We carry small machined parts between machines and washing stations on hand carts, over two shifts. We want a mobile manipulator, a SCARA arm on a self-driving wheeled base, to fetch, carry and load them.

1. Volume: 120 a year.
2. Payload: 3 kg at full pace, 6 kg at most at reduced pace.
3. Parked alongside a station, it reaches 230 mm beyond its own side and grips at any height from 1,060 to 1,220 mm above the floor.
4. Our grippers clamp on a 20 mm h7 shaft and reach 150 mm below its end. They need three 4 mm air tubes and an eight-pole socket on the arm, and bring their own pump.
5. A 400 by 400 mm tray rides on top. The arm reaches every point more than 50 mm inside its rim.
6. At most 1,050 mm long, 720 wide and 2,050 high. With the arm folded it turns on the spot within a 1,100 mm circle.
7. Indoor, dry floors with 8 mm dips and 5% ramps. Speed on the level: 1.3 m/s.
8. Mass ready to work: 225 kg, for our mezzanine lifts.
9. Six hours of work per charge, and two hours to recharge at our docks. These give 48 V and 40 A through a plug for a 54 by 30 mm recess, 137 mm above the floor, at the robot's front.
10. People walk around it. It must stop for them while driving and while the arm works, to ISO 3691-4 and ISO 10218-1.
11. Two people change the battery from one side with hand tools.
12. Works cost aim: 35,000 euros each, with at most 80,000 euros for all tooling. We are sheet-metal and machine builders; castings and moulded plastics are bought out. Two fitters build each robot.

**Design reasoning**

**Design decisions**

1. **The side reach sets the arm.** The base is 650 mm wide, so its side lies 325 mm from the middle. With the shoulder 44 mm toward the working side, links of 300 and 250 mm put the tool 594 mm out, 269 mm past the side. A 450 mm arm on the same shoulder gets only 169 mm. A 200 mm stroke moves the tool end from 1,389 down to 1,189 mm, so the grippers work from 1,239 to 1,039 mm.

2. **The tray pushes the arm to the rear.** An arm in the middle of the deck leaves about 345 mm for the tray, even on a base of the full 1,050 mm. I put the riser 209 mm behind the middle, which leaves about 500 mm in front of it. Every asked tray point then lies between 169 and 508 mm from the shoulder; the arm covers 150 to 550 mm.

3. **Driven wheels at mid-length.** With the axle 300 mm forward, the tail would sweep a circle of 2 x (475 + 300) = 1,550 mm. In the middle the circle is about 961 mm. Four swivel castors stand at the corners.

4. **Six wheels need give.** At the foot of a 5% ramp, castors 592 mm apart leave a rigid driven wheel 296 x 0.05 / 2 = 7.4 mm in the air. An 8 mm dip right there makes it 15.4 mm. Each wheel therefore hangs on a steel rocker that lets it sink 16.1 mm and rise 10 mm. With its own weight and a coil-over damper ahead of it, each wheel presses on the floor with about 560 N on the level, 400 N at the ramp's foot and 230 N in a dip there.

5. **The arm must not tip the base.** The stretched arm with 3 kg at full speed gives an estimated 510 N m. Standing on castors that have swung inward, the robot resists only 2,129 N x 0.184 m = 392 N m. Outriggers would add drives and cost. Instead a valve locks each damper when parked, so sideways the wheels carry: 2,129 N x 0.284 m = 605 N m. Toward the rear only castors carry. Swung inward they stand 266 mm behind the middle, and the arm stretched that way brings the robot's weight to an estimated 38 mm behind it: 2,129 N x 0.228 m = 485 N m, so at full speed it could tip. There the shoulder must run at a safely limited speed, to be worked out and proved in a tipping test. A damper then sees about 2,129 x 131 / 259 = 1,077 N and holds 2 kN.

6. **Wheel drives.** Climbing 5% takes 223 kg x 9.81 x (0.05 + 0.02) = 153 N. Two 400 W motors on 16:1 planetary gearboxes give 2 x 18 / 0.085 = 424 N rated. Their limit of 1,010 deg/s is 1.5 m/s.

7. **Arm axes.**
   - Shoulder: about 3 kg m² stretched with 3 kg, brought to 400 deg/s in 0.3 s, takes 70 N m for that moment. A 400 W motor and an 80:1 strain wave unit give 63 rated and 137 peak.
   - Elbow: about 0.5 kg m² to 630 deg/s in 0.3 s takes 18 N m, of 25 rated. The unit is 50:1. Both units contain the crossed roller bearing that carries the joint.
   - Lift: 7 kg weighs 69 N, of 130 rated. A 100 W motor turns the nut of a 20 mm lead ball screw.
   - Roll: 10 N m peak on a 64-tooth pulley is 10 / 0.0306 = 327 N. At 20 N per mm the belt needs 16.4 mm; it is 20 wide.
   - Lift and roll share one hollow shaft, which stays up only if both nuts are held, so both motors have brakes.
   - Above 3 kg the shoulder is held to 320 deg/s.

8. **Run time against mass.** Electronics take 235 / 0.9 = 261 W, the idling inverter 25 W and hard work about 125 W: 411 W. A 60 Ah pack gives 48 x 60 x 0.9 / 411 = 6.3 h. It weighs 32 kg, and with a steel cabinet the robot would come to about 248 kg. Saving those 23 kg in the pack would leave under a third of its energy, or less than 2 h. I keep the six hours and make the cabinet's frame and sheets of aluminium: 47 kg of steel x (1 - 2.7 / 7.85) = 31 kg less, or about 217 kg without the cables. The pack is 300 mm high and the chassis bay only 123 mm, so it stands in the cabinet, ahead of the axle and against the arm's weight.

9. **One load path, mostly sheet and tube.** The arm stands on a welded riser of 5 and 10 mm steel, a 10 mm aluminium deck, a frame of 40 mm aluminium box section, a 12 mm bottom plate, four posts on an 8 mm load plate, and a welded chassis. This is our own trade and needs no moulds. The bare frame would let the shoulder's peak of 137 N m swing the stretched tool about 0.7 mm, against 0.2 mm in steel; the sheets screwed to it make it stiffer.

10. **Tooling goes where shape demands it.** Only the fascia, with its six pockets, and the arm's cover get injection moulds. The two large base covers are vacuum-formed in 3 mm ABS; moulds of that size would eat the tooling budget. Lenses, bezel, stop cups, arch trims and harness sleeve are printed.

11. **People.** Safety laser scanners look forward and rearward, with contact edges at both ends and three stop buttons. The arm moves only when parked, inside a closed ring of fields.

12. **Cables bypass the first link.** Ten lines run from the arm base through one 28 mm conduit, which arches to the second link and crowns at about 1,845 mm. Three are air tubes; one feeds the gripper's socket. The arm's harness has a connector in the riser's top, behind a hatch.

**Making**

- Chassis, rockers, riser: laser-cut steel, bent where needed, powder-coated. Critical pivot bores are finished after welding.
- Cabinet frame, skins, panels, tray stops: aluminium box section and sheet, cut, bent and welded where needed, powder-coated.
- Arm base and both links: A356 sand castings, each over one core with mostly 6 to 8 mm walls, then milled. Hollow links keep the moving mass low; at 120 a year a pattern costs less than milling them from solid.
- Rims, hub caps, adapters, posts, pins: turned. Tyres: NBR cured onto the rims.
- Bottom plate, deck and battery runners: cut from aluminium plate and bar, drilled and tapped.
- Covers: formed, then routed with slots open to their seam, so they slide off under the standing cabinet once the scanners, fascia and front skirt are off.
- Fascia: pockets drafted 2 degrees, all in one direction.
- Bought: motors, gearboxes, reducers, screw and spline set, belts, bearings, dampers, castors, battery, drives, computers, scanners.

**Assembly**

1. Weld and coat the chassis; fit the castors.
2. Fit rockers, gearmotors, struts and wheels.
3. Fit base electronics, load plate, and bottom plate with the battery's runners.
4. Slide on the covers; add front scanner, fascia, skirts, contact edges and rear scanner.
5. Bolt on the frame, wired backplate, deck, end skins and tray stops.
6. Fit the riser with the arm base, then shoulder and first link.
7. Fit the second link. Build roll and lift drives on their plates at the bench and lower them in.
8. Fit conduit, cover and stop collars.
9. Slide in the battery, close the panels, set the zeros and test the stops.

For a battery change, the door panel comes off with six screws and two earth nuts. The pack stands on two runners, level with the side rail. It is unplugged, freed of four screws and drawn out over the rail onto a trolley 295 mm high.

**Check against the brief**

The rear speed limit of decision 5, and the side sensors and arm brakes called for below, are still to be worked out and are not in the model that follows; all of them hold up its release.

1. 120 a year: the processes suit it; the fitters' hours are to be tested.
2. Payload: the drives' peak ratings suffice with the load centred under the shaft, at 3 kg by decision 7. At 6 kg the shoulder takes (3 + 3 x 0.55²) x 5.6 / 0.3 = 73 N m of 137, and the elbow (0.5 + 3 x 0.25²) x 11 / 0.3 = 25 N m of 56. But toward the rear even 3 kg must go below full pace; tipping and the 6 kg pace to be tested.
3. Reach: met, 269 mm against 230. Grip height: met, 1,039 to 1,239 mm for the asked 1,060 to 1,220.
4. Gripper: met, 20 h7 shaft, three air fittings and the socket.
5. Tray: met for fit, 400 mm in about 500, and for reach, 169 to 508 mm within the arm's 150 to 550. Four stops screwed to the deck hold it all round, as friction alone might not in a hard stop.
6. Size: met, 950 x 650 x about 1,845 mm against 1,050 x 720 x 2,050; circle about 961 mm against 1,100.
7. Ramps: met for drive force, 153 N of 424, and wheel travel, 7.4 mm of 16.1. Even in a dip at the foot the wheels need a friction of only 153 / 460 = 0.33, which rubber has on a dry floor. Dips: met for wheel travel on the level, 8 mm of 16.1. Right at a ramp's foot 7.4 + 8 = 15.4 mm are used; whether the last 0.7 mm covers tyre wear and tolerances is to be worked out, and if not, the dampers need a longer stroke. Sharp edges to be tested. Speed: met, 1.5 m/s against 1.3.
8. Mass: not shown yet. 248 - 31 = 217 kg against 225 leaves 8 kg for the cables, which this sum leaves out, and for the brakes and side sensors called for below. Their mass must be added up before release, and the robot weighed.
9. Run time: 6.3 h by calculation, to be tested. The brakes and side sensors called for below may draw only 48 x 60 x 0.9 / 6 - 411 = 21 W, to be checked. Charging: 48 x 60 / (48 x 40 - 261 - 25) = 1.8 h of the two allowed, with the electronics on; to be tested for the slower last part. Dock position: met, a 54 by 30 mm recess 137 mm up at the front.
10. Safety standards: to be tested and assessed.
11. Battery change: possible from one side with hand tools. Standing on the bottom plate, the 32 kg would have to be lifted out at arm's length; on the runners they slide, at a friction of 0.3 with 32 x 9.81 x 0.3 = 94 N, to be tested.
12. Cost: not costed. Two injection moulds, formed covers and our own sheet metal serve it, but the 35,000 euros for each robot and the 80,000 for all moulds and casting patterns must be checked against quotes before release.

Weak spots, all still open:

- A pack aged to 80% gives 5 h of hard duty. Question to the buyer: may it then top up at a dock for 20 minutes? The missing hour takes 411 / (48 x 40 - 261 - 25) = 0.25 h before charging losses. The answer isn't in yet; a no means replacing the pack once it has aged to 411 x 6 / (48 x 60 x 0.9) = 95%, as below that it no longer gives six hours.
- A stop at 2.5 m/s² needs 558 N from 1,120 N of wheel load, a friction of 0.50; a downward ramp or a wet floor lengthens it. The scanners' fields must cover the longest such stop, to be measured; narrow aisles may then slow the robot.
- A small triangle at each side is unseen by the scanners, though it can be entered only through their fields. A safety-rated sensor on each side must cover it, as someone may stand there at a restart; alongside a station its field must end at the station's front.
- Shoulder and elbow have no holding brakes. Their motors must get them, or the arm can swing out when power fails on a ramp; such motors are longer and need room. The arm's brake release button must release these brakes too, so that a trapped person can be freed.
- Placing accuracy is still to be measured.

design.py (build123d, millimetres) builds the pieces and their assembly, and ends with product, the parts list, where each made piece names the folder of its shop programs. Its other words: bodies: what moves as one, the first standing still; joins: how the copies of a body hold; joints: a tree, each at 0 in the pose drawn; stops: copies that meet at the end of a range; loops: pins that close a linkage; couples: gears, screws, belts and cables; rolls: how it runs on the floor; springs: their two ends; cables: drawn only; order: each copy with the way it comes from, and how far; show: about six seconds of the product at work; along: threaded on before the wire is fixed; yearly: how many are made in a year; spec: the ratings, loads, sizes and flows of such a product; drives: what moves each axis; tools: tool points with their payload. Part 1 of 5:

FILE: design.py
"""Mobile manipulator: a four-axis SCARA arm on a control cabinet and a differential-drive base."""
import math
from functools import cache

from build123d import *


CLEAR = {3: 3.4, 4: 4.5, 5: 5.5, 6: 6.6, 8: 9, 10: 11, 12: 13.5}  # clearance holes, ISO 273 medium
PITCH = {3: 0.5, 4: 0.7, 5: 0.8, 6: 1, 8: 1.25, 10: 1.5, 12: 1.75}
PILOT, INSERT_D = 3, 4  # holes in plastics: for a 4.2 tapping screw, and for an M3 heat-set insert
LOW, HIGH = (Align.CENTER, Align.CENTER, Align.MIN), (Align.CENTER, Align.CENTER, Align.MAX)

# Plans of an end: nose from the middle, radius and half angle of the bow, corner radius, angle of the facet, shoulder radius, half width
SKIRT_PLAN = (460, 495, 31.5, 28, 63, 80, 322)
WAIST_PLAN = (446, 520, 29.5, 28, 63, 80, 317)
CROWN_PLAN = (436, 495, 30, 28, 63, 80, 310)
CABINET_PLAN = (414, 670, 20, 35, 68, 40, 294)
LAND = 4  # flat between the bow and the corner

# Chassis
GROUND, FLOOR_T = 25, 8  # ground clearance; plate
FLOOR_Z = GROUND + FLOOR_T
WALL_X, WALL_T, WALL_TOP, WALL_END, WALL_LIP = 238, 6, 156, 350, 192
BAY, GUSSET = 215, 30  # half length of the bay between the bulkheads; height of the walls beyond them
WINDOWS, WINDOW = [(x, 97) for x in (-170, 0, 170)], (100, 34, 10)  # ways for cables in the bulkheads
CASTOR_X, CASTOR_Y = 227, 296  # as far out as they can swivel inside the skirt
CASTOR_D = 75  # wheel diameter
CASTOR_W = 32  # tread width
CASTOR_H = 100  # total height, floor to plate top
CASTOR_PL = 77  # plate length
CASTOR_PW = 67  # plate width
CASTOR_PT = 3  # plate thickness
CASTOR_HX = 61.5  # bolt holes apart, along the plate's length
CASTOR_HY = 51.5  # bolt holes apart, along its width
CASTOR_HOLE = 8.2  # bolt hole
CASTOR_OFF = 30  # axle behind the swivel axis
CASTOR_HUB = 38  # hub length, between the fork's legs
CASTOR_AXLE = 8  # axle bolt
CASTOR_T = 3  # fork sheet thickness
CASTOR_RACE = 50  # diameter of the swivel bearing
CASTOR_RH = 9  # height of the swivel bearing
CASTOR_HOLES = (CASTOR_HX, CASTOR_HY)
SHELF_Z = CASTOR_H + FLOOR_T
LOAD_Z = WALL_TOP + FLOOR_T
LOAD_SCREWS = [(sx * 205, y) for sx in (1, -1) for y in (-190, -65, 65, 190)]
POST_AT, POST_D = 170, 40
TRUNK_Y, TRUNK_D = 150, 60  # way of the main harness
LOAD_WINDOW, LOAD_WINDOW_AT = (106, 334, 20), (91, 37)  # over the drives and the fuses
JACKS, JACK_D = (520, 380), 12  # holes for the spigots of four toe jacks, which lift the robot off its wheels and castors

# Wheels and their rockers
WHEEL_D, WHEEL_W, WHEEL_X, RIM_D = 170, 50, 272, 136
AXLE_Z = WHEEL_D / 2
WEB_FROM, WEB_TO, HUB_PCD, SPIGOT = 13, 23, 42, 30
HUB_CAP_D, HUB_CAP_PCD, HUB_CAP_T = 130, 110, 3
ROCKER_X, ROCKER_T, PIVOT, PIVOT_Z = 240, 10, 131, 64  # both pivots lie behind the axle
DROOP, BUMP = -7, 4.5  # swing of a rocker: its wheel sinks 16.1 and rises 10
PIN_D, PIN_L, PIN_HEAD, PIN_THREAD = 16, 60, (24, 11), 18  # shoulder screw ISO 7379
BUSH_D, BUSH_L, BUSH_FLANGE, END_PLAY = 18, 16, (24, 1), 0.3  # flanged bush ISO 3547
HUB_D, HUB_SPIGOT, HUB_L = 32, 28, 51
HUB_X = WALL_X + END_PLAY + BUSH_FLANGE[1]
PIVOT_EAR_X = HUB_X + HUB_L + BUSH_FLANGE[1] + END_PLAY
GEARBOX_D, GEARBOX_L, GEARBOX_PCD, WHEEL_RATIO = 80, 75, 92, 16
GEARBOX_ANGLES = (20, 50, 130, 160, 200, 230, 310, 340)
STRUT_X, STRUT_Y, STRUT_Z, STRUT_L = 271, -128, 70, 144  # coil-over damper: its lower eye, and the length between its eyes
EYE_D, EYE_W, EYE_BORE, EYE_SHOULDER, SEAT_UP = 24, 14, 16, 22, 18
SPRING_L, SPRING_FREE, SPRING_D, SPRING_WIRE = STRUT_L - 2 * SEAT_UP, 152, 38, 4  # each wheel presses with 560 N, and with 400 N at the foot of a 5% ramp
TOWER_W, TOWER_T, TOWER_LOW = 30, ROCKER_X + ROCKER_T - WALL_X, 113

# Covers of the base
SKIN = 3
SKIRT_TOP, WAIST_Z, CROWN_Z, LEDGE_Z, TAIL_Z = 73, 190, 234, 203, 174
LEAN = math.degrees(math.atan((SKIRT_PLAN[6] - WAIST_PLAN[6]) / (WAIST_Z - SKIRT_TOP)))
STEP_Y, SEAM_Y, FASCIA_Y, FASCIA_TOP = -356, -14, -364, LEDGE_Z - SKIN
ARCH_R, ARCH_Z, TRIM_R = 113, 90, 94
TRIM_SCREW = (291, 104.5)
SIDE_SCREW_Y, SKIRT_SCREW_Z, COVER_SCREW_Z, BRACKET_SCREW_X = (161, 191), 57, 83, 294
BUMPER_Z, BUMPER_H, BUMPER_T, BUMPER_END = 36, 24, 15, 262
LEDGE_SCREW = (209, -385)
MOUNT_X, MOUNT_PITCH, MOUNT_Y, MOUNT_Z = 95, 50, -425, 100  # brackets of the fascia
STAND_W, STAND_L, STAND_PITCH, STAND_HOLE = 50, 28, 30, 19  # angles that take the fascia's and the scanner's brackets, screwed from the front
SCANNER_Y, SCANNER_Z, SCANNER_W = -396, 170, 50
REAR_SCANNER_Y, HANGER, HANGER_PITCH = 368, (90, 54, 3), 72  # the rear scanner hangs through the cabinet's bottom plate
SOCKET_Z, SOCKET_Y, SOCKET = 137, -430, (62, 38)
# Pockets of the fascia: place across, height, width, tallness, depth
BUTTON_POD, CAMERA_POD = (120, 154, 122, 55, 9), (-124, 157, 122, 68, 12)
STOP_POD, SERVICE_POD = (217, 159.5, 58, 63, 18), (-217, 159.5, 58, 63, 12)
BAR_POD = (214, 103, 112, 25, 14)
BUTTON_PITCH, BUTTON_UP, POD_STOP_UP, BLANK_DOWN, POD_WALL, DRAFT = 29, 10, 13, 19, 2.5, 2
CAMERA, CAMERA_Y, CAMERA_EARS, PANE = (90, 25, 25), -407, 52, (120, 67, 2)  # obstacle camera behind the dark pane
SONAR_X, SONAR_Z = 120, 135

# Cabinet
PAN_Z, PAN_T, DECK_Z, DECK_T, DECK_BREAK = 243, 12, 1060, 10, 1
CAB_LOW, CAB_HIGH = PAN_Z + PAN_T, DECK_Z - DECK_T
SHEET, TUBE, TUBE_WALL = 1.5, 40, 3
SIDE_X = CABINET_PLAN[6] - SHEET
PANEL_NUT, BACK_NUT = (4, 5.9, 9, 0.8, 10.8, 4.5), (6, 8.9, 13, 1.5, 15.5, 6.5)  # rivet nuts: thread, body, head, its height, length, threaded length
FRAME_X, FRAME_Y = SIDE_X - PANEL_NUT[3] - TUBE / 2, 204
PANEL_Y = FRAME_Y + TUBE / 2
CAB_MIDDLE = (CAB_LOW + CAB_HIGH) / 2
PANEL_SCREW_Z = [CAB_MIDDLE + 252 * k for k in (-1, 0, 1)]
SKIN_SCREW_Z, BACK_SCREW_Z, RAIL_SCREW = [CAB_MIDDLE + 325 * k for k in (-1, 0, 1)], [CAB_MIDDLE + 275 * k for k in (-1, 1)], 100
RAIL_SCREWS = [(sx * x, sy * y) for x, y in ((FRAME_X, RAIL_SCREW), (RAIL_SCREW, FRAME_Y)) for sx in (1, -1) for sy in (1, -1)]
DOOR_Y, DOOR_LOW, DOOR_HIGH, DOOR_GAP = 147, 337, 970, 2
HINGE_X, HINGE_Y = SIDE_X - 5, DOOR_Y - 9
LATCH_Y, LATCH_Z, LATCH = -120, 653, (23, 61)
SCREEN_Z, BEZEL, SCREEN, BEZEL_Y = 850, (143, 95), (112, 64), -408
SCREEN_SCREWS = (128, 80)
STOP_Z, CUP_D, CUP_Y = 989, 52, -400
LAMP_Z = 655
BACK_X, BACK_T, BACK_LOW, BACK_HIGH = TUBE / 2 + BACK_NUT[3] - FRAME_X, 4, 360, 990
FAN_Y, FAN_Z, FAN, FAN_HOLES = -100, 905, 120, 105
ISOLATOR_Y, ISOLATOR_Z, INLET_Y, INLET_Z = -140, CAB_LOW + 73, 40, CAB_LOW + 78
BATTERY, BATTERY_AT = (320, 150, 300), (70, -73)  # it stands on two runners, and slides out over the side rail on the door's side
BATTERY_PAN, BATTERY_FEET = (170, 214), (140, 190)  # its two flanges, each with two screws
RUNNER, RUNNER_Y, RUNNER_PITCH, RUNNER_SEAT = (170, 40, TUBE + 1), 85, 90, 10  # a runner's own screws lie sunk in it
BATTERY_Z = CAB_LOW + RUNNER[2]
TRAY, TRAY_Y, TRAY_PLAY, TRAY_STOP, TRAY_HOLE, TRAY_PITCH = 400, -110, 1, (120, 24), 15, 80  # the tray's place on the deck, and the stops round it

# Riser
ARM_X, ARM_Y = 44, 209
RISER_W, RISER_L, RISER_H, RISER_T, RISER_TOP_T = 254, 176, 191, 5, 10
RISER_Z = DECK_Z + RISER_H
ANGLE, ANGLE_T, ANGLE_L, ANGLE_BOLT_Y, ANGLE_BOLT_Z, ANGLE_SCREW = 40, 5, 164, 48, 27, (23, 59)
RISER_WAY = (-60, -52, 44)  # harness hole: place from the riser's middle, diameter
RISER_HATCH, RISER_HATCH_Z, RISER_HATCH_SCREWS = (200, 100), 100, (214, 114)  # way to the arm's foot screws
COUPLER_X, COUPLER, COUPLER_PITCH = -95, (32, 64), 82  # the arm's connector, from the shoulder's axis

# Arm
LINK_1, LINK_2, STROKE = 300, 250, 200
BASE_H, BASE_R, BASE_TAIL, BASE_DRAFT, CAST_WALL = 157, 71.5, 159, 2.8, 6
FOOT_T, FOOT_W = 9, 164
FOOT_SCREWS = [(-135, 52), (-135, -52), (38, 42), (38, -42)]
FOOT_DOWELS, DOWEL_FIT = [(56, 69), (56, -69)], 6.02
PAD_X, HATCH_Z, HATCH, HATCH_SCREWS = -160, 80, (70, 90), (84, 104)  # rear opening
GLAND_X, GLAND_M, GLAND_D, GLAND_H, CONDUIT_D = -126, 25, 42, 33, 28
GLAND_PLATE, GLAND_PLATE_X, GLAND_SCREWS, GLAND_WAY = (56, 104, 3), -122, (40, 88), (38, 64)  # sunk in the base's top; the harness leaves with it
PLATE_D, PLATE_T, PLATE_PCD = 140, 11, 120
BUFFER_R, BUFFER_ANGLE, BUFFER, BUFFER_STUD = 87, 146.5, (20, 14), (10, 12)
# Strain wave units: flange, bolt circle, body, output, spigot, pitch circle of the teeth
SHOULDER_GEAR, SHOULDER_RATIO = (107, 96, 86, 68, 76, 63.5), 80
ELBOW_GEAR, ELBOW_RATIO = (93, 82, 72, 60, 64, 50.8), 50
GEAR_FLANGE, GEAR_OUT, GEAR_IN, MOTOR_SEAT, OUTPUT_PCD = 10, 17, 22, 46, 48
# Servo motors: square, bolt circle, pilot, shaft, its length, screw, flange thickness
MOTOR_60, MOTOR_40 = (60, 70, 50, 14, 30, 5, 7), (40, 46, 30, 8, 25, 4, 6.5)
ARM_MOTOR_L, WHEEL_MOTOR_L, QUILL_MOTOR_L = 98, 138, 103
LINK_H, LINK_SKIN, LINK_PAD, CREASE_Z, CREASE_TILT = 49, 8, 14, 32, 3
STOP_BOSS_R = 10  # round the stops' threads in the first link
LINK_LOW, LINK_MID, LINK_HIGH = (59, 52), (63, 58), (58, 53)  # end radii at the underside, the crease and the top
LID_D, LID_T, LID_PCD, LID_WAY = 92, 3, 82, 72
ELBOW_STOP_R, ELBOW_STOP_ANGLE, STRIKER_D = 70, 166, 20
BED_LOW, BED_HIGH, BED_H, BED_UP = (54, 43), (55, 44), 51, 6  # end radii at the underside and the seam
SEAT_Z, NOSE_DOWN, NOSE_R = GEAR_OUT - BED_UP, 9, 41
DRIVE_T, SLIDER, SLIDER_SLOTS = 8, (44, 66, 4), (26, 54)
DRIVE_Z = BED_H + DRIVE_T
BELT_PITCH, BELT_LAND, BELT_BACK = 3, 0.381, 0.8  # 3MGT (GT3) belts, which may pull 20 N for each mm of width
PINION, IDLER_WHEEL, ROLL_WHEEL, LIFT_PINION, LIFT_WHEEL = 16, 48, 64, 32, 48
FIRST_BELT, SECOND_BELT, LIFT_BELT, LOW_BELT_W = 66, 129, 89, 20  # the wrist's peak of 10 N m pulls 327 N in the second
ROLLER_AT, ROLLER_D, ROLLER_W, ROLLER_SLOT = (-103, 13), 18, LOW_BELT_W + 3, (9, 23)  # from the quill; it takes up 4 mm of the second roll belt, and backs clear of it
LOW_BELT_Z, HIGH_BELT_Z, LOW_BEARING_Z = 21, 39.5, 3
QUILL_D, QUILL_BORE, QUILL_L, QUILL_Z, LEAD = 20, 14, 428, -91, 20
NUT_D, RING_D, RING_FLANGE, RING_PCD, NUT_PCD = 44, 54, 72, 63, 33
COLLAR_D, COLLAR_H, COLLAR_Z, COLLAR_SCREW_X, SLIT = 37, 13, (-62, 319), 14, 1.6
HOOD_TOP, HOOD_HIGH, TURRET_D, TURRET_TOP = 201, (50, 42.5), 57, 195
HOOD_ARC = ((60, HOOD_TOP), (191, 175), (300, 108))  # the roof's fall toward the nose
HOOD_BEVEL = ((50, 1), (110, 6), (170, 16), (215, 27), (255, 40), (296, 54))  # depth of the bevel along the roof's edge
STAY_W, STAY_T, STAY_TOP, STAY_REAR, STAY_FRONT, STAY_LOW = 46, 4, 193, -38, 103, 66
STAY_SCREWS = [(119, 15), (119, -15)]
ROOF_SCREWS = [(x, y) for x in (-22, 90) for y in (17, -17)]
TAIL_SCREWS = [(y, z) for z in (73, 171) for y in (16, -16)]
TAIL_SEAT, TAIL_LEAN, TAIL_RIB = {73: -52, 171: -46}, 0.7, 4.2
AIR_FITTINGS, USER_PLUG, RELEASE_AT = [(50, -6), (62, -6), (56, 6)], (76, -5), (75, 8)
USER_HOLES = ((8, AIR_FITTINGS + [RELEASE_AT]), (10, [USER_PLUG]))  # they sit in the stay, so that the cover lifts off over them
AIR_INLETS = [(k * 14, 39) for k in (-1, 0, 1)]

# Circuit boards: length, width, hole spacing
BOARD_T, SPACER_H = 1.6, 5
BAR_BOARD, POWER_BOARD, CELL_BOARD = (100, 16, (90, 0)), (80, 100, (70, 90)), (56, 64, (46, 54))
CELL_X, CELL_PEGS = -7, 16.95
POWER_AT, POWER_IN, POWER_OUT, CELL_PLUGS = (120, 100), (0, -36), [(x, 36) for x in (-27, -9, 9, 27)], [(13, -5 - 7 * k) for k in range(4)]
# Boxed units: width, length between the ears, height, then the place on the plate that carries them
FLOOR_UNITS = {"Wheel drive": ((40, 110, 70), [(60, 132), (-60, 132)]), "Converter": ((45, 110, 60), [(-115, 132)]),
               "Main contactor": ((50, 70, 60), [(115, 132)]), "Floor camera": ((46, 46, 40), [(0, 0)])}
SHELF_UNITS = {"Navigation computer": ((110, 84, 36), [(-56, 288)]), "Safety controller": ((90, 84, 36), [(60, 288)]), "Sounder": ((50, 50, 25), [(-70, -280)])}
BACK_UNITS = {"Servo drive": ((42, 150, 140), [(y, 885) for y in (20, 70, 120, 170)]), "Arm controller": ((99, 115, 108), [(-140, 690)]),
              "Vision computer": ((120, 150, 60), [(-20, 690)]), "Network switch": ((30, 110, 80), [(65, 690)]),
              "Arm contactor": ((45, 80, 90), [(115, 690)]), "Braking resistor": ((36, 160, 25), [(170, 690)]), "Inverter": ((330, 150, 90), [(0, 490)]),
              "Earth block": ((24, 90, 24), [(-192, 490)])}
EAR, EAR_T = 14, 4
TAG_L, TAG_Z = 20, 3.4  # end of a ring terminal, from its stud


def sin(a):
    return math.sin(math.radians(a))


def cos(a):
    return math.cos(math.radians(a))


def ring(d, count, first=0):
    """Points evenly spaced on a circle of diameter d."""
    return [(d / 2 * cos(first + 360 * k / count), d / 2 * sin(first + 360 * k / count)) for k in range(count)]


def corners(w, l, x=0, y=0):
    return [(x + sx * w / 2, y + sy * l / 2) for sx in (1, -1) for sy in ((1, -1) if l else (0,))]


def aim(point, way):
    """A place whose z axis points along way; its y axis is as upright as can be."""
    way = Vector(way).normalized()
    return Plane(point, x_dir=(1, 0, 0) if abs(way.Z) > 0.99 else Vector(0, 0, 1).cross(way), z_dir=way).location


def walk(start, heading, steps, side=0):
    """Edges of a path of straights (a length) and bends (angle to the left, radius), shifted to the left by side."""
    here, edges = Vector(*start), []
    left = lambda a: Vector(-sin(a), cos(a))
    for step in steps:
        if isinstance(step, tuple):
            angle, radius = step[0], math.copysign(step[1], step[0])
            centre = here + left(heading) * radius
            edges.append(Edge.make_three_point_arc(*[centre - left(heading + angle * f) * (radius - side) for f in (0, 0.5, 1)]))
            heading += angle
            here = centre - left(heading) * radius
        else:
            there = here + left(heading - 90) * step
            edges.append(Edge.make_line(here + left(heading) * side, there + left(heading) * side))
            here = there
    return edges


def strip(start, heading, steps, thickness):
    """The section of a bent sheet whose middle follows the path."""
    a, b = walk(start, heading, steps, thickness / 2), walk(start, heading, steps, -thickness / 2)
    return Face(Wire([*a, *b, Edge.make_line(a[0] @ 0, b[0] @ 0), Edge.make_line(a[-1] @ 1, b[-1] @ 1)]))


def end_path(plan, inset, back):
    """From the left side at y = back round the front to the right side."""
    nose, bow, sweep, corner, facet, shoulder, half = plan
    x = bow * sin(sweep) + LAND * cos(sweep) + corner * (sin(facet) - sin(sweep)) + shoulder * (1 - sin(facet))
    slant = (half - x) / cos(facet)
    y = -nose + bow * (1 - cos(sweep)) + LAND * sin(sweep) + corner * (cos(sweep) - cos(facet)) + slant * sin(facet) + shoulder * cos(facet)
    side = [back - y, (90 - facet, shoulder - inset), slant, (facet - sweep, corner - inset), LAND]
    return (inset - half, back), -90, [*side, (2 * sweep, bow - inset), *side[::-1]]


def end_face(plan, inset=0, back=0):
    edges = walk(*end_path(plan, inset, back))
    return Face(Wire([*edges, Edge.make_line(edges[-1] @ 1, edges[0] @ 0)]))


def oval(radii, length, inset=0):
    """The outline of a link: two circles and their tangents."""
    a, b = radii[0] - inset, radii[1] - inset
    lean = math.degrees(math.asin((a - b) / length))
    side = length * cos(lean)
    return Face(Wire(walk((a * sin(lean), -a * cos(lean)), lean, [side, (180 - 2 * lean, b), side, (180 + 2 * lean, a)])))


def bore(points, d, top, depth=None, way=(0, 0, 1)):
    """Round bars that stand for holes: from the height top down by depth, or far both ways."""
    with BuildPart() as bars:
        with Locations(*[aim((0, 0, 0), way) * Pos(x, y, top) for x, y in points]):
            Cylinder(d / 2, depth or 2000, align=HIGH if depth else Align.CENTER)
    return bars.part


def turned(outline):
    """A solid of revolution about z from (diameter, z) points."""
    with BuildPart() as body:
        with BuildSketch(Plane.XZ):
            Polygon(*[(d / 2, z) for d, z in outline], align=None)
        revolve(axis=Axis.Z)
    return body.part


def ear_holes(size, x=0, y=0):
    w, l, _ = size
    return corners(w - 24, l + EAR, x, y) if w > 80 else [(x, y + (l + EAR) / 2), (x, y - (l + EAR) / 2)]


def unit_holes(units):
    return [hole for size, spots in units.values() for spot in spots for hole in ear_holes(size, *spot)]


# ---------------------------------------------------------------- chassis
CASTORS = corners(2 * CASTOR_X, 2 * CASTOR_Y)
POSTS = corners(2 * POST_AT, 2 * POST_AT)
FLOOR_EARTH = (-12, 90)  # tapped for the earth wire's screw
BRACKET_SCREWS = [p for y in SIDE_SCREW_Y for p in corners(2 * BRACKET_SCREW_X, 2 * y)]
TRIM_SCREWS = corners(2 * TRIM_SCREW[0], 2 * TRIM_SCREW[1])
MOUNT_XS = [sx * MOUNT_X + s * MOUNT_PITCH / 2 for sx in (1, -1) for s in (1, -1)]
STANDS = [(MOUNT_X, MOUNT_Y + SKIN, FLOOR_Z), (-MOUNT_X, MOUNT_Y + SKIN, FLOOR_Z), (0, -WALL_END, SHELF_Z)]
STAND_FEET = [corners(STAND_PITCH, 0, x, y + STAND_HOLE) for x, y, _ in STANDS]


def make_floor():
    with BuildPart() as floor:
        with BuildSketch(Plane.XY.offset(GROUND)):
            add(end_face(SKIRT_PLAN, SKIN + 0.5))
            mirror(about=Plane.XZ)
            for s in (1, -1):  # wheel, the tail of its rocker, and its gearbox at full droop
                with Locations((s * (WALL_X + 60), 0)):
                    RectangleRounded(120, 2 * TRIM_R, 6, mode=Mode.SUBTRACT)
                with Locations((s * (WALL_X + 23), STRUT_Y + 15)):
                    RectangleRounded(46, 80, 6, mode=Mode.SUBTRACT)
                with Locations((s * (WALL_X + 38), STRUT_Y)):  # the head of the strut's lower screw
                    RectangleRounded(40, 28, 6, mode=Mode.SUBTRACT)
                with Locations((s * WALL_X, 0)):
                    RectangleRounded(2 * GEARBOX_L, 48, 6, mode=Mode.SUBTRACT)
            for x, y in CASTORS:  # each swivels in a notch that is open to the skirt's facet
                out = (x + math.copysign(50 * sin(SKIRT_PLAN[4]), x), y + math.copysign(50 * cos(SKIRT_PLAN[4]), y))
                SlotCenterPoint(out, (x, y), CASTOR_D + 2 * CASTOR_OFF + 9, mode=Mode.SUBTRACT)
            with Locations(*corners(*JACKS)):
                Circle(JACK_D / 2, mode=Mode.SUBTRACT)
            Circle(15, mode=Mode.SUBTRACT)  # the floor camera looks through here
        extrude(amount=FLOOR_T)
        with Locations(Pos(0, 0, FLOOR_Z)):
            for d, spots in ((4, unit_holes(FLOOR_UNITS) + TRIM_SCREWS + STAND_FEET[0] + STAND_FEET[1]), (5, BRACKET_SCREWS + [FLOOR_EARTH])):
                with Locations(*spots):
                    Hole(d / 2)
    return floor.part


WALL_FOLD = ((WALL_X - WALL_T / 2, FLOOR_Z), 90, [WALL_TOP - FLOOR_Z - 14, (90, 11), WALL_X - WALL_LIP - 14], WALL_T)


def make_side_wall():
    with BuildPart() as wall:
        with BuildSketch(Plane.XZ):
            add(strip(*WALL_FOLD))
        extrude(amount=WALL_END, both=True)
        with BuildSketch(Plane.YZ):
            for s in (1, -1):  # each end is a gusset on a castor plate; the castor swings under it
                with Locations((s * (BAY + WALL_T + 100), SHELF_Z - 50), (s * (BAY + 99.5), SHELF_Z + GUSSET + 50)):
                    Rectangle(200, 100)
            with Locations((0, AXLE_Z - 45)):  # the gearbox swings in this notch
                SlotCenterToCenter(100, GEARBOX_D + 16, rotation=90)
            with Locations((PIVOT, PIVOT_Z), (-PIVOT, PIVOT_Z)):  # one for each hand
                Circle(12.2 / 2)
        extrude(amount=WALL_X + 1, mode=Mode.SUBTRACT)
        with Locations(*[(x, y, WALL_TOP) for x, y in LOAD_SCREWS if x > 0]):
            Hole(6 / 2, WALL_T)
    return wall.part


def make_bulkhead():
    with BuildPart() as plate:
        with BuildSketch():
            Rectangle(2 * (WALL_X - WALL_T), WALL_TOP - FLOOR_Z, align=(Align.CENTER, Align.MIN))
            with Locations(*WINDOWS):
                RectangleRounded(*WINDOW, mode=Mode.SUBTRACT)
        extrude(amount=WALL_T)
    return plate.part


def castor_plate(side):
    with BuildPart() as plate:
        with BuildSketch(Plane.XY.offset(CASTOR_H)):
            with Locations((0, side * (BAY + WALL_T + WALL_END) / 2)):
                RectangleRounded(2 * CASTOR_X + CASTOR_PL + 7, WALL_END - BAY - WALL_T, 2)
        extrude(amount=FLOOR_T)
        with Locations(Pos(0, 0, SHELF_Z)):
            with Locations(*[p for x, y in CASTORS if y * side > 0 for p in corners(*CASTOR_HOLES, x, y)]):
                Hole(8 / 2)
            with Locations(*[p for p in unit_holes(SHELF_UNITS) + STAND_FEET[2] if p[1] * side > 0]):
                Hole(4 / 2)
    return plate.part


def make_front_castor_plate():
    return castor_plate(-1)


def make_rear_castor_plate():
    return castor_plate(1)


def make_load_plate():
    with BuildPart() as plate:
        with BuildSketch():
            RectangleRounded(2 * (WALL_X - 16), 2 * (BAY + WALL_T), 10)
            with Locations(*corners(2 * LOAD_WINDOW_AT[0], 0, 0, LOAD_WINDOW_AT[1])):
                RectangleRounded(*LOAD_WINDOW, mode=Mode.SUBTRACT)
            with Locations((0, TRUNK_Y)):
                Circle(TRUNK_D / 2, mode=Mode.SUBTRACT)
            with Locations(*LOAD_SCREWS):
                Circle(CLEAR[6] / 2, mode=Mode.SUBTRACT)
        extrude(amount=FLOOR_T)
    return plate.part


POST_H = PAN_Z - LOAD_Z
POST = [(0, 0), (POST_D - 2, 0), (POST_D, 1), (POST_D, POST_H - 1), (POST_D - 2, POST_H), (0, POST_H)]


def make_post():
    with BuildPart() as post:
        add(turned(POST))
        with Locations((0, 0, POST_H)):
            Hole(10 / 2, 22)
    return post.part


STAND_FOLD = ((SKIN / 2, STAND_L), -90, [STAND_L - 2 * SKIN, (90, 1.5 * SKIN), STAND_L - 2 * SKIN], SKIN)


def make_bracket_foot():
    with BuildPart() as foot:
        with BuildSketch(Plane.YZ):
            add(strip(*STAND_FOLD))
        extrude(amount=STAND_W / 2, both=True)
        add(bore(corners(STAND_PITCH, 0, 0, STAND_HOLE), CLEAR[4], 0), mode=Mode.SUBTRACT)
        add(bore(corners(STAND_PITCH, 0, 0, STAND_HOLE), 4, 0, way=(0, 1, 0)), mode=Mode.SUBTRACT)
    return foot.part


SCANNER_SCREWS = corners(30, 0)
SCANNER_FOLD = ((SCANNER_Y - SCANNER_W / 2, SCANNER_Z - SKIN / 2), 0, [SCANNER_W / 2 - SCANNER_Y - WALL_END - 2 * SKIN, (-90, 1.5 * SKIN), SCANNER_Z - SHELF_Z - 16], SKIN)


def make_scanner_bracket():
    with BuildPart() as bracket:
        with BuildSketch(Plane.YZ):
            add(strip(*SCANNER_FOLD))
        extrude(amount=SCANNER_W / 2, both=True)
        add(bore([(x, SCANNER_Y) for x, _ in SCANNER_SCREWS], CLEAR[4], 0), mode=Mode.SUBTRACT)
        add(bore(corners(STAND_PITCH, 0, 0, SHELF_Z + STAND_HOLE), CLEAR[4], 0, way=(0, 1, 0)), mode=Mode.SUBTRACT)
    return bracket.part


def make_scanner_hanger():
    with BuildPart() as plate:
        with BuildSketch():
            RectangleRounded(*HANGER[:2], 4)
            Circle(7, mode=Mode.SUBTRACT)  # the scanner's leads
            with Locations(*SCANNER_SCREWS, *corners(HANGER_PITCH, 0)):
                Circle(CLEAR[4] / 2, mode=Mode.SUBTRACT)
        extrude(amount=HANGER[2])
    return plate.part


# ---------------------------------------------------------------- wheel modules
GEARBOX_HOLES = [(GEARBOX_PCD / 2 * cos(a), GEARBOX_PCD / 2 * sin(a)) for a in GEARBOX_ANGLES]


def make_rocker():
    hub, tail = PIVOT_Z - AXLE_Z, STRUT_Z - AXLE_Z
    with BuildPart() as rocker:  # the same plate serves both sides
        with BuildSketch() as outline:
            Polygon((STRUT_Y - 16, tail - 16), (-55, -48), (55, -48), (85, hub - 22), (PIVOT + 22, hub - 22), (PIVOT + 22, hub + 22), (55, 50), (-50, 50), (-70, 8), (STRUT_Y - 16, tail + 16), align=None)
            fillet(outline.vertices(), 10)
            Circle((GEARBOX_D + 0.4) / 2, mode=Mode.SUBTRACT)
            RectangleRounded(22, GEARBOX_D + 3, 2, mode=Mode.SUBTRACT)  # the motor's plugs pass here
            with Locations((PIVOT, hub)):
                Circle((HUB_SPIGOT + 0.2) / 2, mode=Mode.SUBTRACT)
            with Locations((STRUT_Y, tail)):
                Circle(10 / 2, mode=Mode.SUBTRACT)
            with Locations(*GEARBOX_HOLES):
                Circle(6 / 2, mode=Mode.SUBTRACT)
        extrude(amount=ROCKER_T)
    return rocker.part


HUB_STEP = ROCKER_X + ROCKER_T - HUB_X
ROCKER_HUB = [(0, 0), (HUB_SPIGOT - 1, 0), (HUB_SPIGOT, 0.5), (HUB_SPIGOT, HUB_STEP), (HUB_D, HUB_STEP), (HUB_D, HUB_L - 1), (HUB_D - 2, HUB_L), (0, HUB_L)]


def make_rocker_hub():
    with BuildPart() as hub:  # a bush at each end bears the wheel's overhang
        add(turned(ROCKER_HUB))
        Hole(BUSH_D / 2)
    return hub.part


def upstand(width, low, hole, thickness):
    """A bar with a round head about a hole at the origin."""
    with BuildPart() as bar:
        with BuildSketch():
            Circle(width / 2)
            Rectangle(width, low, align=(Align.CENTER, Align.MAX))
            Circle(hole / 2, mode=Mode.SUBTRACT)
        extrude(amount=thickness)
    return bar.part


def make_pivot_ear():
    return upstand(HUB_D, PIVOT_Z - FLOOR_Z, PIN_D, WALL_T)  # carries the outer end of the rocker's pin


def make_strut_tower():
    return upstand(TOWER_W, STRUT_Z + STRUT_L - TOWER_LOW, 10, TOWER_T)


EYE_FROM = STRUT_X - EYE_W / 2 - 0.2 - ROCKER_X - ROCKER_T
EYE_TO = EYE_FROM + EYE_W + 0.4
STRUT_PIN = [(0, 0), (EYE_SHOULDER - 1, 0), (EYE_SHOULDER, 0.5), (EYE_SHOULDER, EYE_FROM), (EYE_BORE - 0.06, EYE_FROM), (EYE_BORE - 0.06, EYE_TO - 0.5), (EYE_BORE - 1.06, EYE_TO), (0, EYE_TO)]


def make_strut_pin():
    with BuildPart() as pin:
        add(turned(STRUT_PIN))
        Hole(10.5 / 2)
    return pin.part


def make_rocker_spring():
    return turned([(SPRING_D - 2 * SPRING_WIRE, 0), (SPRING_D, 0), (SPRING_D, SPRING_L), (SPRING_D - 2 * SPRING_WIRE, SPRING_L)])


def strut_stroke(swing):
    """How far the damper closes when the rocker swings up by this angle."""
    y, z = STRUT_Y - PIVOT, STRUT_Z - PIVOT_Z
    return STRUT_L - math.hypot(y * cos(swing) + z * sin(swing) - y, z * cos(swing) - y * sin(swing) - z - STRUT_L)


RIM = [(112, 0), (RIM_D, 0), (RIM_D, WHEEL_W), (HUB_CAP_D + 0.6, WHEEL_W), (HUB_CAP_D + 0.6, WHEEL_W - HUB_CAP_T), (96, WHEEL_W - HUB_CAP_T), (96, WEB_TO),
       (SPIGOT, WEB_TO), (SPIGOT, WEB_FROM + 0.5), (SPIGOT + 1, WEB_FROM), (112, WEB_FROM)]


def make_rim():
    with BuildPart() as rim:
        add(turned(RIM))
        with Locations((0, 0, WEB_TO)):
            with PolarLocations(HUB_PCD / 2, 6):
                Hole(CLEAR[6] / 2)
        with Locations((0, 0, WHEEL_W - HUB_CAP_T)):
            with PolarLocations(HUB_CAP_PCD / 2, 12):
                Hole(4 / 2, 9)
    return rim.part


def make_tyre():
    with BuildPart() as tyre:
        Cylinder(WHEEL_D / 2, WHEEL_W, align=LOW)
        fillet(tyre.edges().filter_by(GeomType.CIRCLE), 7)
        Hole(RIM_D / 2)
    return tyre.part


HUB_CAP = [(0, 0), (HUB_CAP_D, 0), (HUB_CAP_D, HUB_CAP_T - 0.5), (HUB_CAP_D - 1, HUB_CAP_T), (93, HUB_CAP_T), (89, HUB_CAP_T + 2), (0, HUB_CAP_T + 2)]


def make_hub_cap():
    with BuildPart() as cap:
        add(turned(HUB_CAP))
        with PolarLocations(HUB_CAP_PCD / 2, 12):
            Hole(CLEAR[4] / 2)
    return cap.part


# ---------------------------------------------------------------- covers of the base
def leaning(z):
    """How far the covers' outside stands from the middle at the height z."""
    return SKIRT_PLAN[6] - (z - SKIRT_TOP) * sin(LEAN) / cos(LEAN)


def on_bow(x, z):
    """The point of the bow's outside at x and z, and the angle that it faces."""
    nose, bow = [a + (b - a) * (z - SKIRT_TOP) / (WAIST_Z - SKIRT_TOP) for a, b in zip(SKIRT_PLAN[:2], WAIST_PLAN)]
    angle = math.degrees(math.asin(x / bow))
    return (x, bow * (1 - cos(angle)) - nose, z), angle


def pod_floor(pod):
    point, angle = on_bow(*pod[:2])
    return Pos(0, pod[4] / cos(angle)) * aim(point, (sin(angle), -cos(angle), 0))


def sonar_place(x):
    point, angle = on_bow(x, SONAR_Z)
    return Rot(0, 0, 180) * aim(point, (sin(angle), -cos(angle), (SKIRT_PLAN[0] - WAIST_PLAN[0]) / (WAIST_Z - SKIRT_TOP)))


def side_screw(sx, y):
    return aim((sx * leaning(COVER_SCREW_Z), y, COVER_SCREW_Z), (sx * cos(LEAN), 0, sin(LEAN)))


@cache
def hull(inset, low=SKIRT_TOP, back=60):
    """The solid that the front cover and the fascia wrap; turned round, the rear cover."""
    below = (SKIRT_TOP - low) / (WAIST_Z - SKIRT_TOP)
    foot = tuple(a + (a - b) * below for a, b in zip(SKIRT_PLAN, WAIST_PLAN))
    return Solid.make_loft([(Pos(0, 0, z) * end_face(plan, inset, back)).outer_wire() for z, plan in ((low, foot), (WAIST_Z, WAIST_PLAN), (CROWN_Z + 2, CROWN_PLAN))], ruled=True)


def roofed(solid, roof, inset):
    """The hull under a roof line (y, z), with the roof's folds rounded and its rim broken."""
    with BuildPart() as body:
        with BuildSketch(Plane.YZ) as side:
            Polygon((roof[0][0], 0), (roof[-1][0], 0), *roof[::-1], align=None)
            fillet([v for v in side.vertices() if abs(v.X) < 480 and v.Y > 1], 8)
            if inset:
                offset(amount=-inset)
        extrude(amount=400, both=True)
        add(solid, mode=Mode.INTERSECT)
        if roof[-1][1] < WAIST_Z:  # the waist's crease runs out into the rim
            fillet(body.edges().filter_by(Axis.Y).filter_by_position(Axis.Z, WAIST_Z - 0.01, WAIST_Z + 0.01), 60 - inset)
        top = body.faces().filter_by(lambda f: f.geom_type in (GeomType.PLANE, GeomType.CYLINDER) and abs(f.normal_at().X) < 1e-6 and f.normal_at().Z > 0.1)
        fillet(top.edges().filter_by(Axis.X, reverse=True), 6 - inset)
    return body.part


def front_body(inset, low=SKIRT_TOP):
    return roofed(hull(inset, low), [(-500, LEDGE_Z), (STEP_Y, LEDGE_Z), (STEP_Y + 8, CROWN_Z), (500, CROWN_Z)], inset)


def rear_body(inset, low=SKIRT_TOP):
    return roofed(hull(inset, low).rotate(Axis.Z, 180), [(-500, CROWN_Z - 2), (22, CROWN_Z - 2), (82, TAIL_Z), (500, TAIL_Z)], inset)


def arch_outline(radius):
    with BuildSketch() as outline:
        with Locations((0, ARCH_Z - 100)):
            SlotCenterToCenter(200, 2 * radius, rotation=90)
    return outline.sketch


def cover_slots(side):
    """Open to the seam, so that a cover slides off with the cabinet in place; at the front, skirt, fascia and scanner come off first."""
    ends = [(x, y, POST_D + 8) for x, y in POSTS if y * side > 0] + [(0, TRUNK_Y, TRUNK_D + 4)] * (side > 0)
    with BuildSketch() as slots:
        for x, y, width in ends:
            SlotCenterPoint((x, (y + SEAM_Y) / 2), (x, y), width)
    return slots.sketch


def cover(body, side):
    with BuildPart() as shell:
        add(body(0))
        add(body(SKIN, SKIRT_TOP - 10), mode=Mode.SUBTRACT)
        with Locations(*[side_screw(sx, side * y) for sx in (1, -1) for y in SIDE_SCREW_Y]):
            Cylinder(CLEAR[5] / 2, 12, mode=Mode.SUBTRACT)
        split(bisect_by=Plane((0, SEAM_Y + side * 0.5, 0), z_dir=(0, side, 0)))
        with BuildSketch(Plane.YZ):
            add(arch_outline(ARCH_R))
        extrude(amount=350, both=True, mode=Mode.SUBTRACT)
        extrude(cover_slots(side), CROWN_Z + 1, dir=(0, 0, 1), mode=Mode.SUBTRACT)
    return shell.part


def make_front_cover():
    with BuildPart() as front:
        add(cover(front_body, -1))
        with Locations((0, FASCIA_Y, FASCIA_TOP)):  # opening for the fascia
            Box(700, 200, 200, align=(Align.CENTER, Align.MAX, Align.MAX), mode=Mode.SUBTRACT)
        with BuildSketch(Plane.XY.offset(LEDGE_Z)):
            with Locations((0, SCANNER_Y)):
                RectangleRounded(SCANNER_W + 2, SCANNER_W + 2, 6)
            with Locations(*LEDGE_SCREWS):
                Circle(CLEAR[3] / 2)
        extrude(amount=5, both=True, mode=Mode.SUBTRACT)
    return front.part


def make_rear_cover():
    with BuildPart() as rear:
        add(cover(rear_body, 1))
        with Locations(sonar_place(SONAR_X), sonar_place(-SONAR_X)):  # ultrasonic sensors
            Cylinder(22.5 / 2, 14, mode=Mode.SUBTRACT)
    return rear.part


def pocket(pod, grow, reach=45, sink=0):
    """The room of a pocket, from its floor forward; the stop button's widens downward."""
    slant, narrow = cos(on_bow(*pod[:2])[1]), 11 * (pod == STOP_POD)
    with BuildPart() as room:
        for y in (sink / slant, -reach):
            spread = grow - y * sin(DRAFT)
            w, h = pod[2] / 2 + spread / slant, pod[3] / 2 + spread
            with BuildSketch(Plane(Pos(0, y) * pod_floor(pod))) as mouth:
                Polygon((-w, -h), (w, -h), (w - narrow, h), (-w, h), align=None)
                fillet(mouth.vertices(), max(1, 3 + spread))
        loft()
    return room.part


def socket_loft(*sections, place=None):
    """A solid through rounded rectangles (distance in front of the socket or of another place, width, height, radius)."""
    with BuildPart() as body:
        for z, *size in sections:
            with BuildSketch(Plane(place or SOCKET_AT).offset(z)):
                RectangleRounded(*size)
        loft()
    return body.part


LEFT_BAR_POD = (-BAR_POD[0], *BAR_POD[1:])
PODS = (BUTTON_POD, CAMERA_POD, STOP_POD, SERVICE_POD, BAR_POD, LEFT_BAR_POD)
BUTTONS = [pod_floor(BUTTON_POD) * Pos((k - 1.5) * BUTTON_PITCH, BUTTON_UP) for k in range(4)] + [pod_floor(SERVICE_POD) * Pos(5, POD_STOP_UP)]
POD_STOP = pod_floor(STOP_POD) * Pos(-12, POD_STOP_UP)
BARS = [pod_floor(BAR_POD), pod_floor(LEFT_BAR_POD)]
BAR_SCREWS = [bar * Pos(*p) for bar in BARS for p in corners(*BAR_BOARD[2])]
SOCKET_AT = aim((0, SOCKET_Y, SOCKET_Z), (0, -1, 0))
SOCKET_SCREWS = corners(SOCKET[0] + 18, 0)
CAMERA_AT = aim((CAMERA_POD[0], CAMERA_Y, CAMERA_POD[1]), (0, -1, 0))
CAMERA_SCREWS = [(0, CAMERA_EARS / 2), (0, -CAMERA_EARS / 2)]
MOUNTS = [aim((x, MOUNT_Y, MOUNT_Z), (0, 1, 0)) for x in MOUNT_XS]
LEDGE_SCREWS = corners(2 * LEDGE_SCREW[0], 0, 0, LEDGE_SCREW[1])

@cache
def fascia_room():
    """What lies behind the fascia's wall, its pockets, bosses and tabs."""
    with BuildPart() as room:
        add(hull(SKIN, SKIRT_TOP - 10))
        add(socket_loft((10, 103.5, 73.5, 7.5), (26, 102, 72, 7)))
        add(socket_loft((-SKIN, SOCKET[0] + 3.5, SOCKET[1] + 4, 6), (29.5, 101, 70.5, 8)), mode=Mode.SUBTRACT)
        add(socket_loft((-SKIN - 1, SOCKET[0] - 3.7, SOCKET[1] - 3.7, 1.2), (0, SOCKET[0] - 4, SOCKET[1] - 4, 1)))
        for pod in PODS:
            add(pocket(pod, POD_WALL, sink=POD_WALL), mode=Mode.SUBTRACT)
        add(socket_loft((-6, CAMERA[0] + 8, CAMERA[1] + 9, 5), (33, CAMERA[0] + 6, CAMERA[1] + 7, 4), place=CAMERA_AT) - pocket(CAMERA_POD, 0))
        bosses = [(CAMERA_AT * Pos(x, y) * Rot(180, 0, 0), 14.5, 12) for x, y in CAMERA_SCREWS]
        bosses += [(SOCKET_AT * Pos(x, y, -SKIN) * Rot(180, 0, 0), 22, 14) for x, y in SOCKET_SCREWS]
        for place in MOUNTS:
            reach = MOUNT_Y - on_bow(place.position.X, MOUNT_Z)[0][1]
            bosses.append((place, reach, reach - 3.5))
        for place, length, depth in bosses:
            with Locations(place):
                Cone(4.1, 3.75, length, align=HIGH, mode=Mode.SUBTRACT)
                Cylinder(PILOT / 2, depth, align=HIGH)
        for x, y in LEDGE_SCREWS:  # tabs under the ledge
            for reach, spread in ((8, -0.25), (-22, 0.25)):
                with BuildSketch(Plane((x, y + reach, FASCIA_TOP - SKIN / 2 - 0.41), (1, 0, 0), (0, -1, 0))):
                    Rectangle(16 + 2 * spread, SKIN + 2 * spread)
            loft(mode=Mode.SUBTRACT)
    return room.part


def fascia_outside(*behind):
    """The fascia's face on a solid body."""
    with BuildPart() as face:
        add(hull(0))
        with Locations((0, FASCIA_Y - 0.5, FASCIA_TOP - 0.15)):
            Box(700, 200, 200, align=(Align.CENTER, Align.MAX, Align.MAX), mode=Mode.INTERSECT)
        add(socket_loft((10, 109.5, 79.5, 10.5), (29, 108, 78, 10)))  # frame of the charging socket
        fillet(face.faces().filter_by(Plane.XZ).sort_by(Axis.Y)[0].edges(), 3)
        for body in behind:
            add(body)
        for pod in PODS:
            add(pocket(pod, 0), mode=Mode.SUBTRACT)
        add(socket_loft((0, *SOCKET, 3), (29.5, 94, 64, 5)), mode=Mode.SUBTRACT)
        with Locations(*[pod_floor(pod) * Pos(x - math.copysign(3, pod[0]), -BLANK_DOWN) for pod in (STOP_POD, SERVICE_POD) for x in (-13, 13)]):  # blanked spare places
            Cone(10.5, 9.5, 1, align=LOW)
    return face.part


def make_fascia():
    with BuildPart() as face:
        add(fascia_outside())
        add(fascia_room(), mode=Mode.SUBTRACT)
        for d, places in ((19.3, BUTTONS), (22.4, [POD_STOP]), (14, BARS), (CLEAR[3], BAR_SCREWS), (INSERT_D, [Pos(x, y, FASCIA_TOP) for x, y in LEDGE_SCREWS])):
            with Locations(*places):
                Cylinder(d / 2, 7.5, mode=Mode.SUBTRACT)
    return face.part


def make_fascia_bracket():
    with BuildPart() as bracket:  # its lower screws lie behind the skirt
        with BuildSketch():
            with Locations((0, (MOUNT_Z + FLOOR_Z + STAND_HOLE) / 2)):
                RectangleRounded(MOUNT_PITCH + 18, MOUNT_Z - FLOOR_Z - STAND_HOLE + 18, 3)
            with Locations(*corners(MOUNT_PITCH, 0, 0, MOUNT_Z), *corners(STAND_PITCH, 0, 0, FLOOR_Z + STAND_HOLE)):
                Circle(CLEAR[4] / 2, mode=Mode.SUBTRACT)
        extrude(amount=SKIN)
    return bracket.part


def make_camera_window():
    with BuildPart() as pane:  # black to the eye, clear to infrared
        with BuildSketch():
            RectangleRounded(*PANE[:2], 3)
        extrude(amount=PANE[2])
    return pane.part


def lens(pod):
    with BuildPart() as bar:
        add(pocket(pod, -0.1))
        add(hull(-0.5), mode=Mode.INTERSECT)
        add(pocket(pod, -2.5, 8, 1), mode=Mode.SUBTRACT)
    return bar.part


def make_right_lens():
    return lens(BAR_POD)


def make_left_lens():
    with BuildPart() as bar:
        mirror(lens(BAR_POD), about=Plane.YZ)
    return bar.part


SKIRT_FOLD = (*end_path(SKIRT_PLAN, SKIN / 2, 1 - ARCH_R), SKIN)


def make_skirt():
    with BuildPart() as skirt:
        with BuildSketch(Plane.XY.offset(GROUND)):
            add(strip(*SKIRT_FOLD))
        extrude(amount=SKIRT_TOP - GROUND - 0.5, dir=(0, 0, 1))
        add(bore([(-y, SKIRT_SCREW_Z) for y in SIDE_SCREW_Y], CLEAR[5], 0, way=(1, 0, 0)), mode=Mode.SUBTRACT)
        add(bore([(0, BUMPER_Z + BUMPER_H / 2)], 8, 0, way=(0, 1, 0)), mode=Mode.SUBTRACT)  # the safety edge's lead
    return skirt.part


BRACKET_T = 5
BRACKET_X, BRACKET_R = SKIRT_PLAN[6] - SKIN - BRACKET_T / 2, 1.5 * BRACKET_T
BRACKET_FOLD = ((BRACKET_SCREW_X - 10, FLOOR_Z + BRACKET_T / 2), 0,
                [BRACKET_X - BRACKET_SCREW_X + 10 - BRACKET_R, (90, BRACKET_R), SKIRT_TOP - FLOOR_Z - 2 * BRACKET_T - 0.3, (LEAN, BRACKET_R), 25], BRACKET_T)
BRACKET_Y, BRACKET_PITCH = sum(SIDE_SCREW_Y) / 2, SIDE_SCREW_Y[1] - SIDE_SCREW_Y[0]


def make_skirt_bracket():
    with BuildPart() as bracket:
        with BuildSketch(Plane.XZ):
            add(strip(*BRACKET_FOLD))
        extrude(amount=BRACKET_PITCH / 2 + 11, both=True)
        for y in (BRACKET_PITCH / 2, -BRACKET_PITCH / 2):
            with Locations((BRACKET_SCREW_X, y)):
                Hole(CLEAR[5] / 2)
            with Locations(side_screw(1, y), aim((BRACKET_X, y, SKIRT_SCREW_Z), (1, 0, 0))):
                Cylinder(5 / 2, 20, mode=Mode.SUBTRACT)
    return bracket.part


TRIM_BACK = TRIM_SCREW[0] + 9


def arch_loft(back, face):
    """An arch round the wheel, with its radius at the back of the trim and at its face."""
    with BuildPart() as body:
        for x, radius in ((TRIM_BACK, back), (SKIRT_PLAN[6], face)):
            with BuildSketch(Plane.YZ.offset(x)):
                add(arch_outline(radius))
        loft()
    return body.part


def make_arch_trim():
    with BuildPart() as room:
        add(hull(0.8 + SKIN, FLOOR_Z - 5, 150))
        split(bisect_by=Plane.YZ.offset(SKIRT_PLAN[6] - SKIN), keep=Keep.BOTTOM)
        add(arch_loft(TRIM_R + 1.8, TRIM_R + 2.8), mode=Mode.SUBTRACT)
    with BuildPart() as trim:
        add(arch_loft(ARCH_R - 1, ARCH_R - 1.6))
        add(hull(0.8, FLOOR_Z, 150), mode=Mode.INTERSECT)
        add(room.part, mode=Mode.SUBTRACT)
        with Locations(*[(TRIM_SCREW[0] - 7, side * TRIM_SCREW[1], FLOOR_Z) for side in (1, -1)]):  # feet
            Box(SKIRT_PLAN[6] - TRIM_SCREW[0] + 6, 12, SKIN, align=(Align.MIN, Align.CENTER, Align.MIN))
        add(arch_loft(TRIM_R - 0.6, TRIM_R), mode=Mode.SUBTRACT)
        add(bore([p for p in TRIM_SCREWS if p[0] > 0], CLEAR[4], 0), mode=Mode.SUBTRACT)
    return trim.part


def make_bumper():
    with BuildPart() as bumper:
        with BuildSketch(Plane.XY.offset(BUMPER_Z)):
            add(end_face(SKIRT_PLAN, -BUMPER_T))
        extrude(amount=BUMPER_H, dir=(0, 0, 1))
        fillet([e for e in bumper.edges() if e.center().Y < -1 and abs((e % 0.5).Z) < 0.1], 9)
        with BuildSketch():
            add(end_face(SKIRT_PLAN, 0, 10))
            for s in (1, -1):  # the ends taper to the base's width
                Polygon(*[(s * x, y) for x, y in ((324, -BUMPER_END), (325, -BUMPER_END - 45), (360, -BUMPER_END - 45), (360, 20), (200, 20), (200, -BUMPER_END))][::s], align=None)
        extrude(amount=SKIRT_TOP, dir=(0, 0, 1), mode=Mode.SUBTRACT)
        add(bore([(0, BUMPER_Z + BUMPER_H / 2)], 7, 6 - SKIRT_PLAN[0], 8, (0, 1, 0)))  # neck that guards its lead through the skirt
    return bumper.part


# ---------------------------------------------------------------- cabinet
ANGLE_SCREWS = corners(RISER_W + 2 * ANGLE_SCREW[0], 2 * ANGLE_SCREW[1], 0, ARM_Y)
SLEEVE_SCREWS, SLEEVE_T = corners(TRUNK_D + 16, 0, 0, TRUNK_Y), 4
HANGER_SCREWS = corners(HANGER_PITCH, 0, 0, REAR_SCANNER_Y)
BATTERY_SCREWS, RUNNER_SCREWS = corners(*BATTERY_FEET, *BATTERY_AT), corners(RUNNER_PITCH, 2 * RUNNER_Y, *BATTERY_AT)
TRAY_OUT = TRAY / 2 + TRAY_PLAY + TRAY_HOLE
TRAY_SCREWS = corners(2 * TRAY_OUT, TRAY_PITCH, 0, TRAY_Y) + corners(TRAY_PITCH, 2 * TRAY_OUT, 0, TRAY_Y)


def cabinet_plate(thickness):
    with BuildPart() as plate:
        with BuildSketch():
            add(end_face(CABINET_PLAN))
            mirror(about=Plane.XZ)
            with Locations(*RAIL_SCREWS):
                Circle(8 / 2, mode=Mode.SUBTRACT)
        extrude(amount=thickness, dir=(0, 0, 1))
    return plate.part


def make_bottom_plate():
    with BuildPart() as plate:
        add(cabinet_plate(PAN_T))
        with Locations(*POSTS):
            Hole(CLEAR[10] / 2)
        with Locations((0, TRUNK_Y)):
            Hole(TRUNK_D / 2)
        with BuildSketch():
            with Locations((0, REAR_SCANNER_Y)):
                RectangleRounded(SCANNER_W + 1, SCANNER_W + 1, 6)
        extrude(amount=PAN_T, mode=Mode.SUBTRACT)
        with Locations(*SLEEVE_SCREWS, *HANGER_SCREWS):
            Hole(4 / 2)
        with Locations(*corners(*POWER_BOARD[2], *POWER_AT)):
            Hole(3 / 2)
        with Locations(*RUNNER_SCREWS):
            Hole(6 / 2)
    return plate.part


def make_battery_runner():
    with BuildPart() as bar:  # a little higher than the side rail, so that the battery slides out over it
        Box(*RUNNER, align=LOW)
        with Locations((0, 0, RUNNER[2])):
            with GridLocations(RUNNER_PITCH, 1, 2, 1):
                CounterBoreHole(CLEAR[6] / 2, 11 / 2, RUNNER[2] - RUNNER_SEAT)
        with Locations(*corners(BATTERY_FEET[0], 0, 0, BATTERY_FEET[1] / 2 - RUNNER_Y)):
            Hole(8 / 2)
    return bar.part


def make_harness_sleeve():
    with BuildPart() as tube:
        with BuildSketch(Plane.XY.offset(CAB_LOW)):
            with Locations((0, TRUNK_Y)):
                SlotOverall(TRUNK_D + 30, TRUNK_D + 6)
        extrude(amount=SLEEVE_T)
        add(bore([(0, TRUNK_Y)], TRUNK_D - 0.8, CAB_LOW, CAB_LOW - WALL_TOP + 1))
        with Locations((0, TRUNK_Y, CAB_LOW)):
            Hole(TRUNK_D / 2 - 3)
        fillet(tube.edges().filter_by(GeomType.CIRCLE).group_by(SortBy.RADIUS)[0], 1)
        with Locations(*[(x, y, CAB_LOW) for x, y in SLEEVE_SCREWS]):
            Hole(CLEAR[4] / 2)
    return tube.part


def make_deck():
    with BuildPart() as deck:
        add(cabinet_plate(DECK_T))
        chamfer(deck.faces().sort_by(Axis.Z)[-1].outer_wire().edges(), DECK_BREAK)
        with Locations(*ANGLE_SCREWS):
            Hole(6 / 2)
        with Locations(*TRAY_SCREWS):
            Hole(5 / 2)
        with Locations((RISER_WAY[0], ARM_Y + RISER_WAY[1])):
            Hole(RISER_WAY[2] / 2)
    return deck.part


TRAY_STOPS = [Pos(0, TRAY_Y, DECK_Z) * Rot(0, 0, 90 * k) * Pos(0, TRAY / 2 + TRAY_PLAY, 0) for k in range(4)]
TRAY_FOLD = ((SKIN / 2, TRAY_STOP[1]), -90, [TRAY_STOP[1] - 2 * SKIN, (90, 1.5 * SKIN), TRAY_STOP[1] - 2 * SKIN], SKIN)
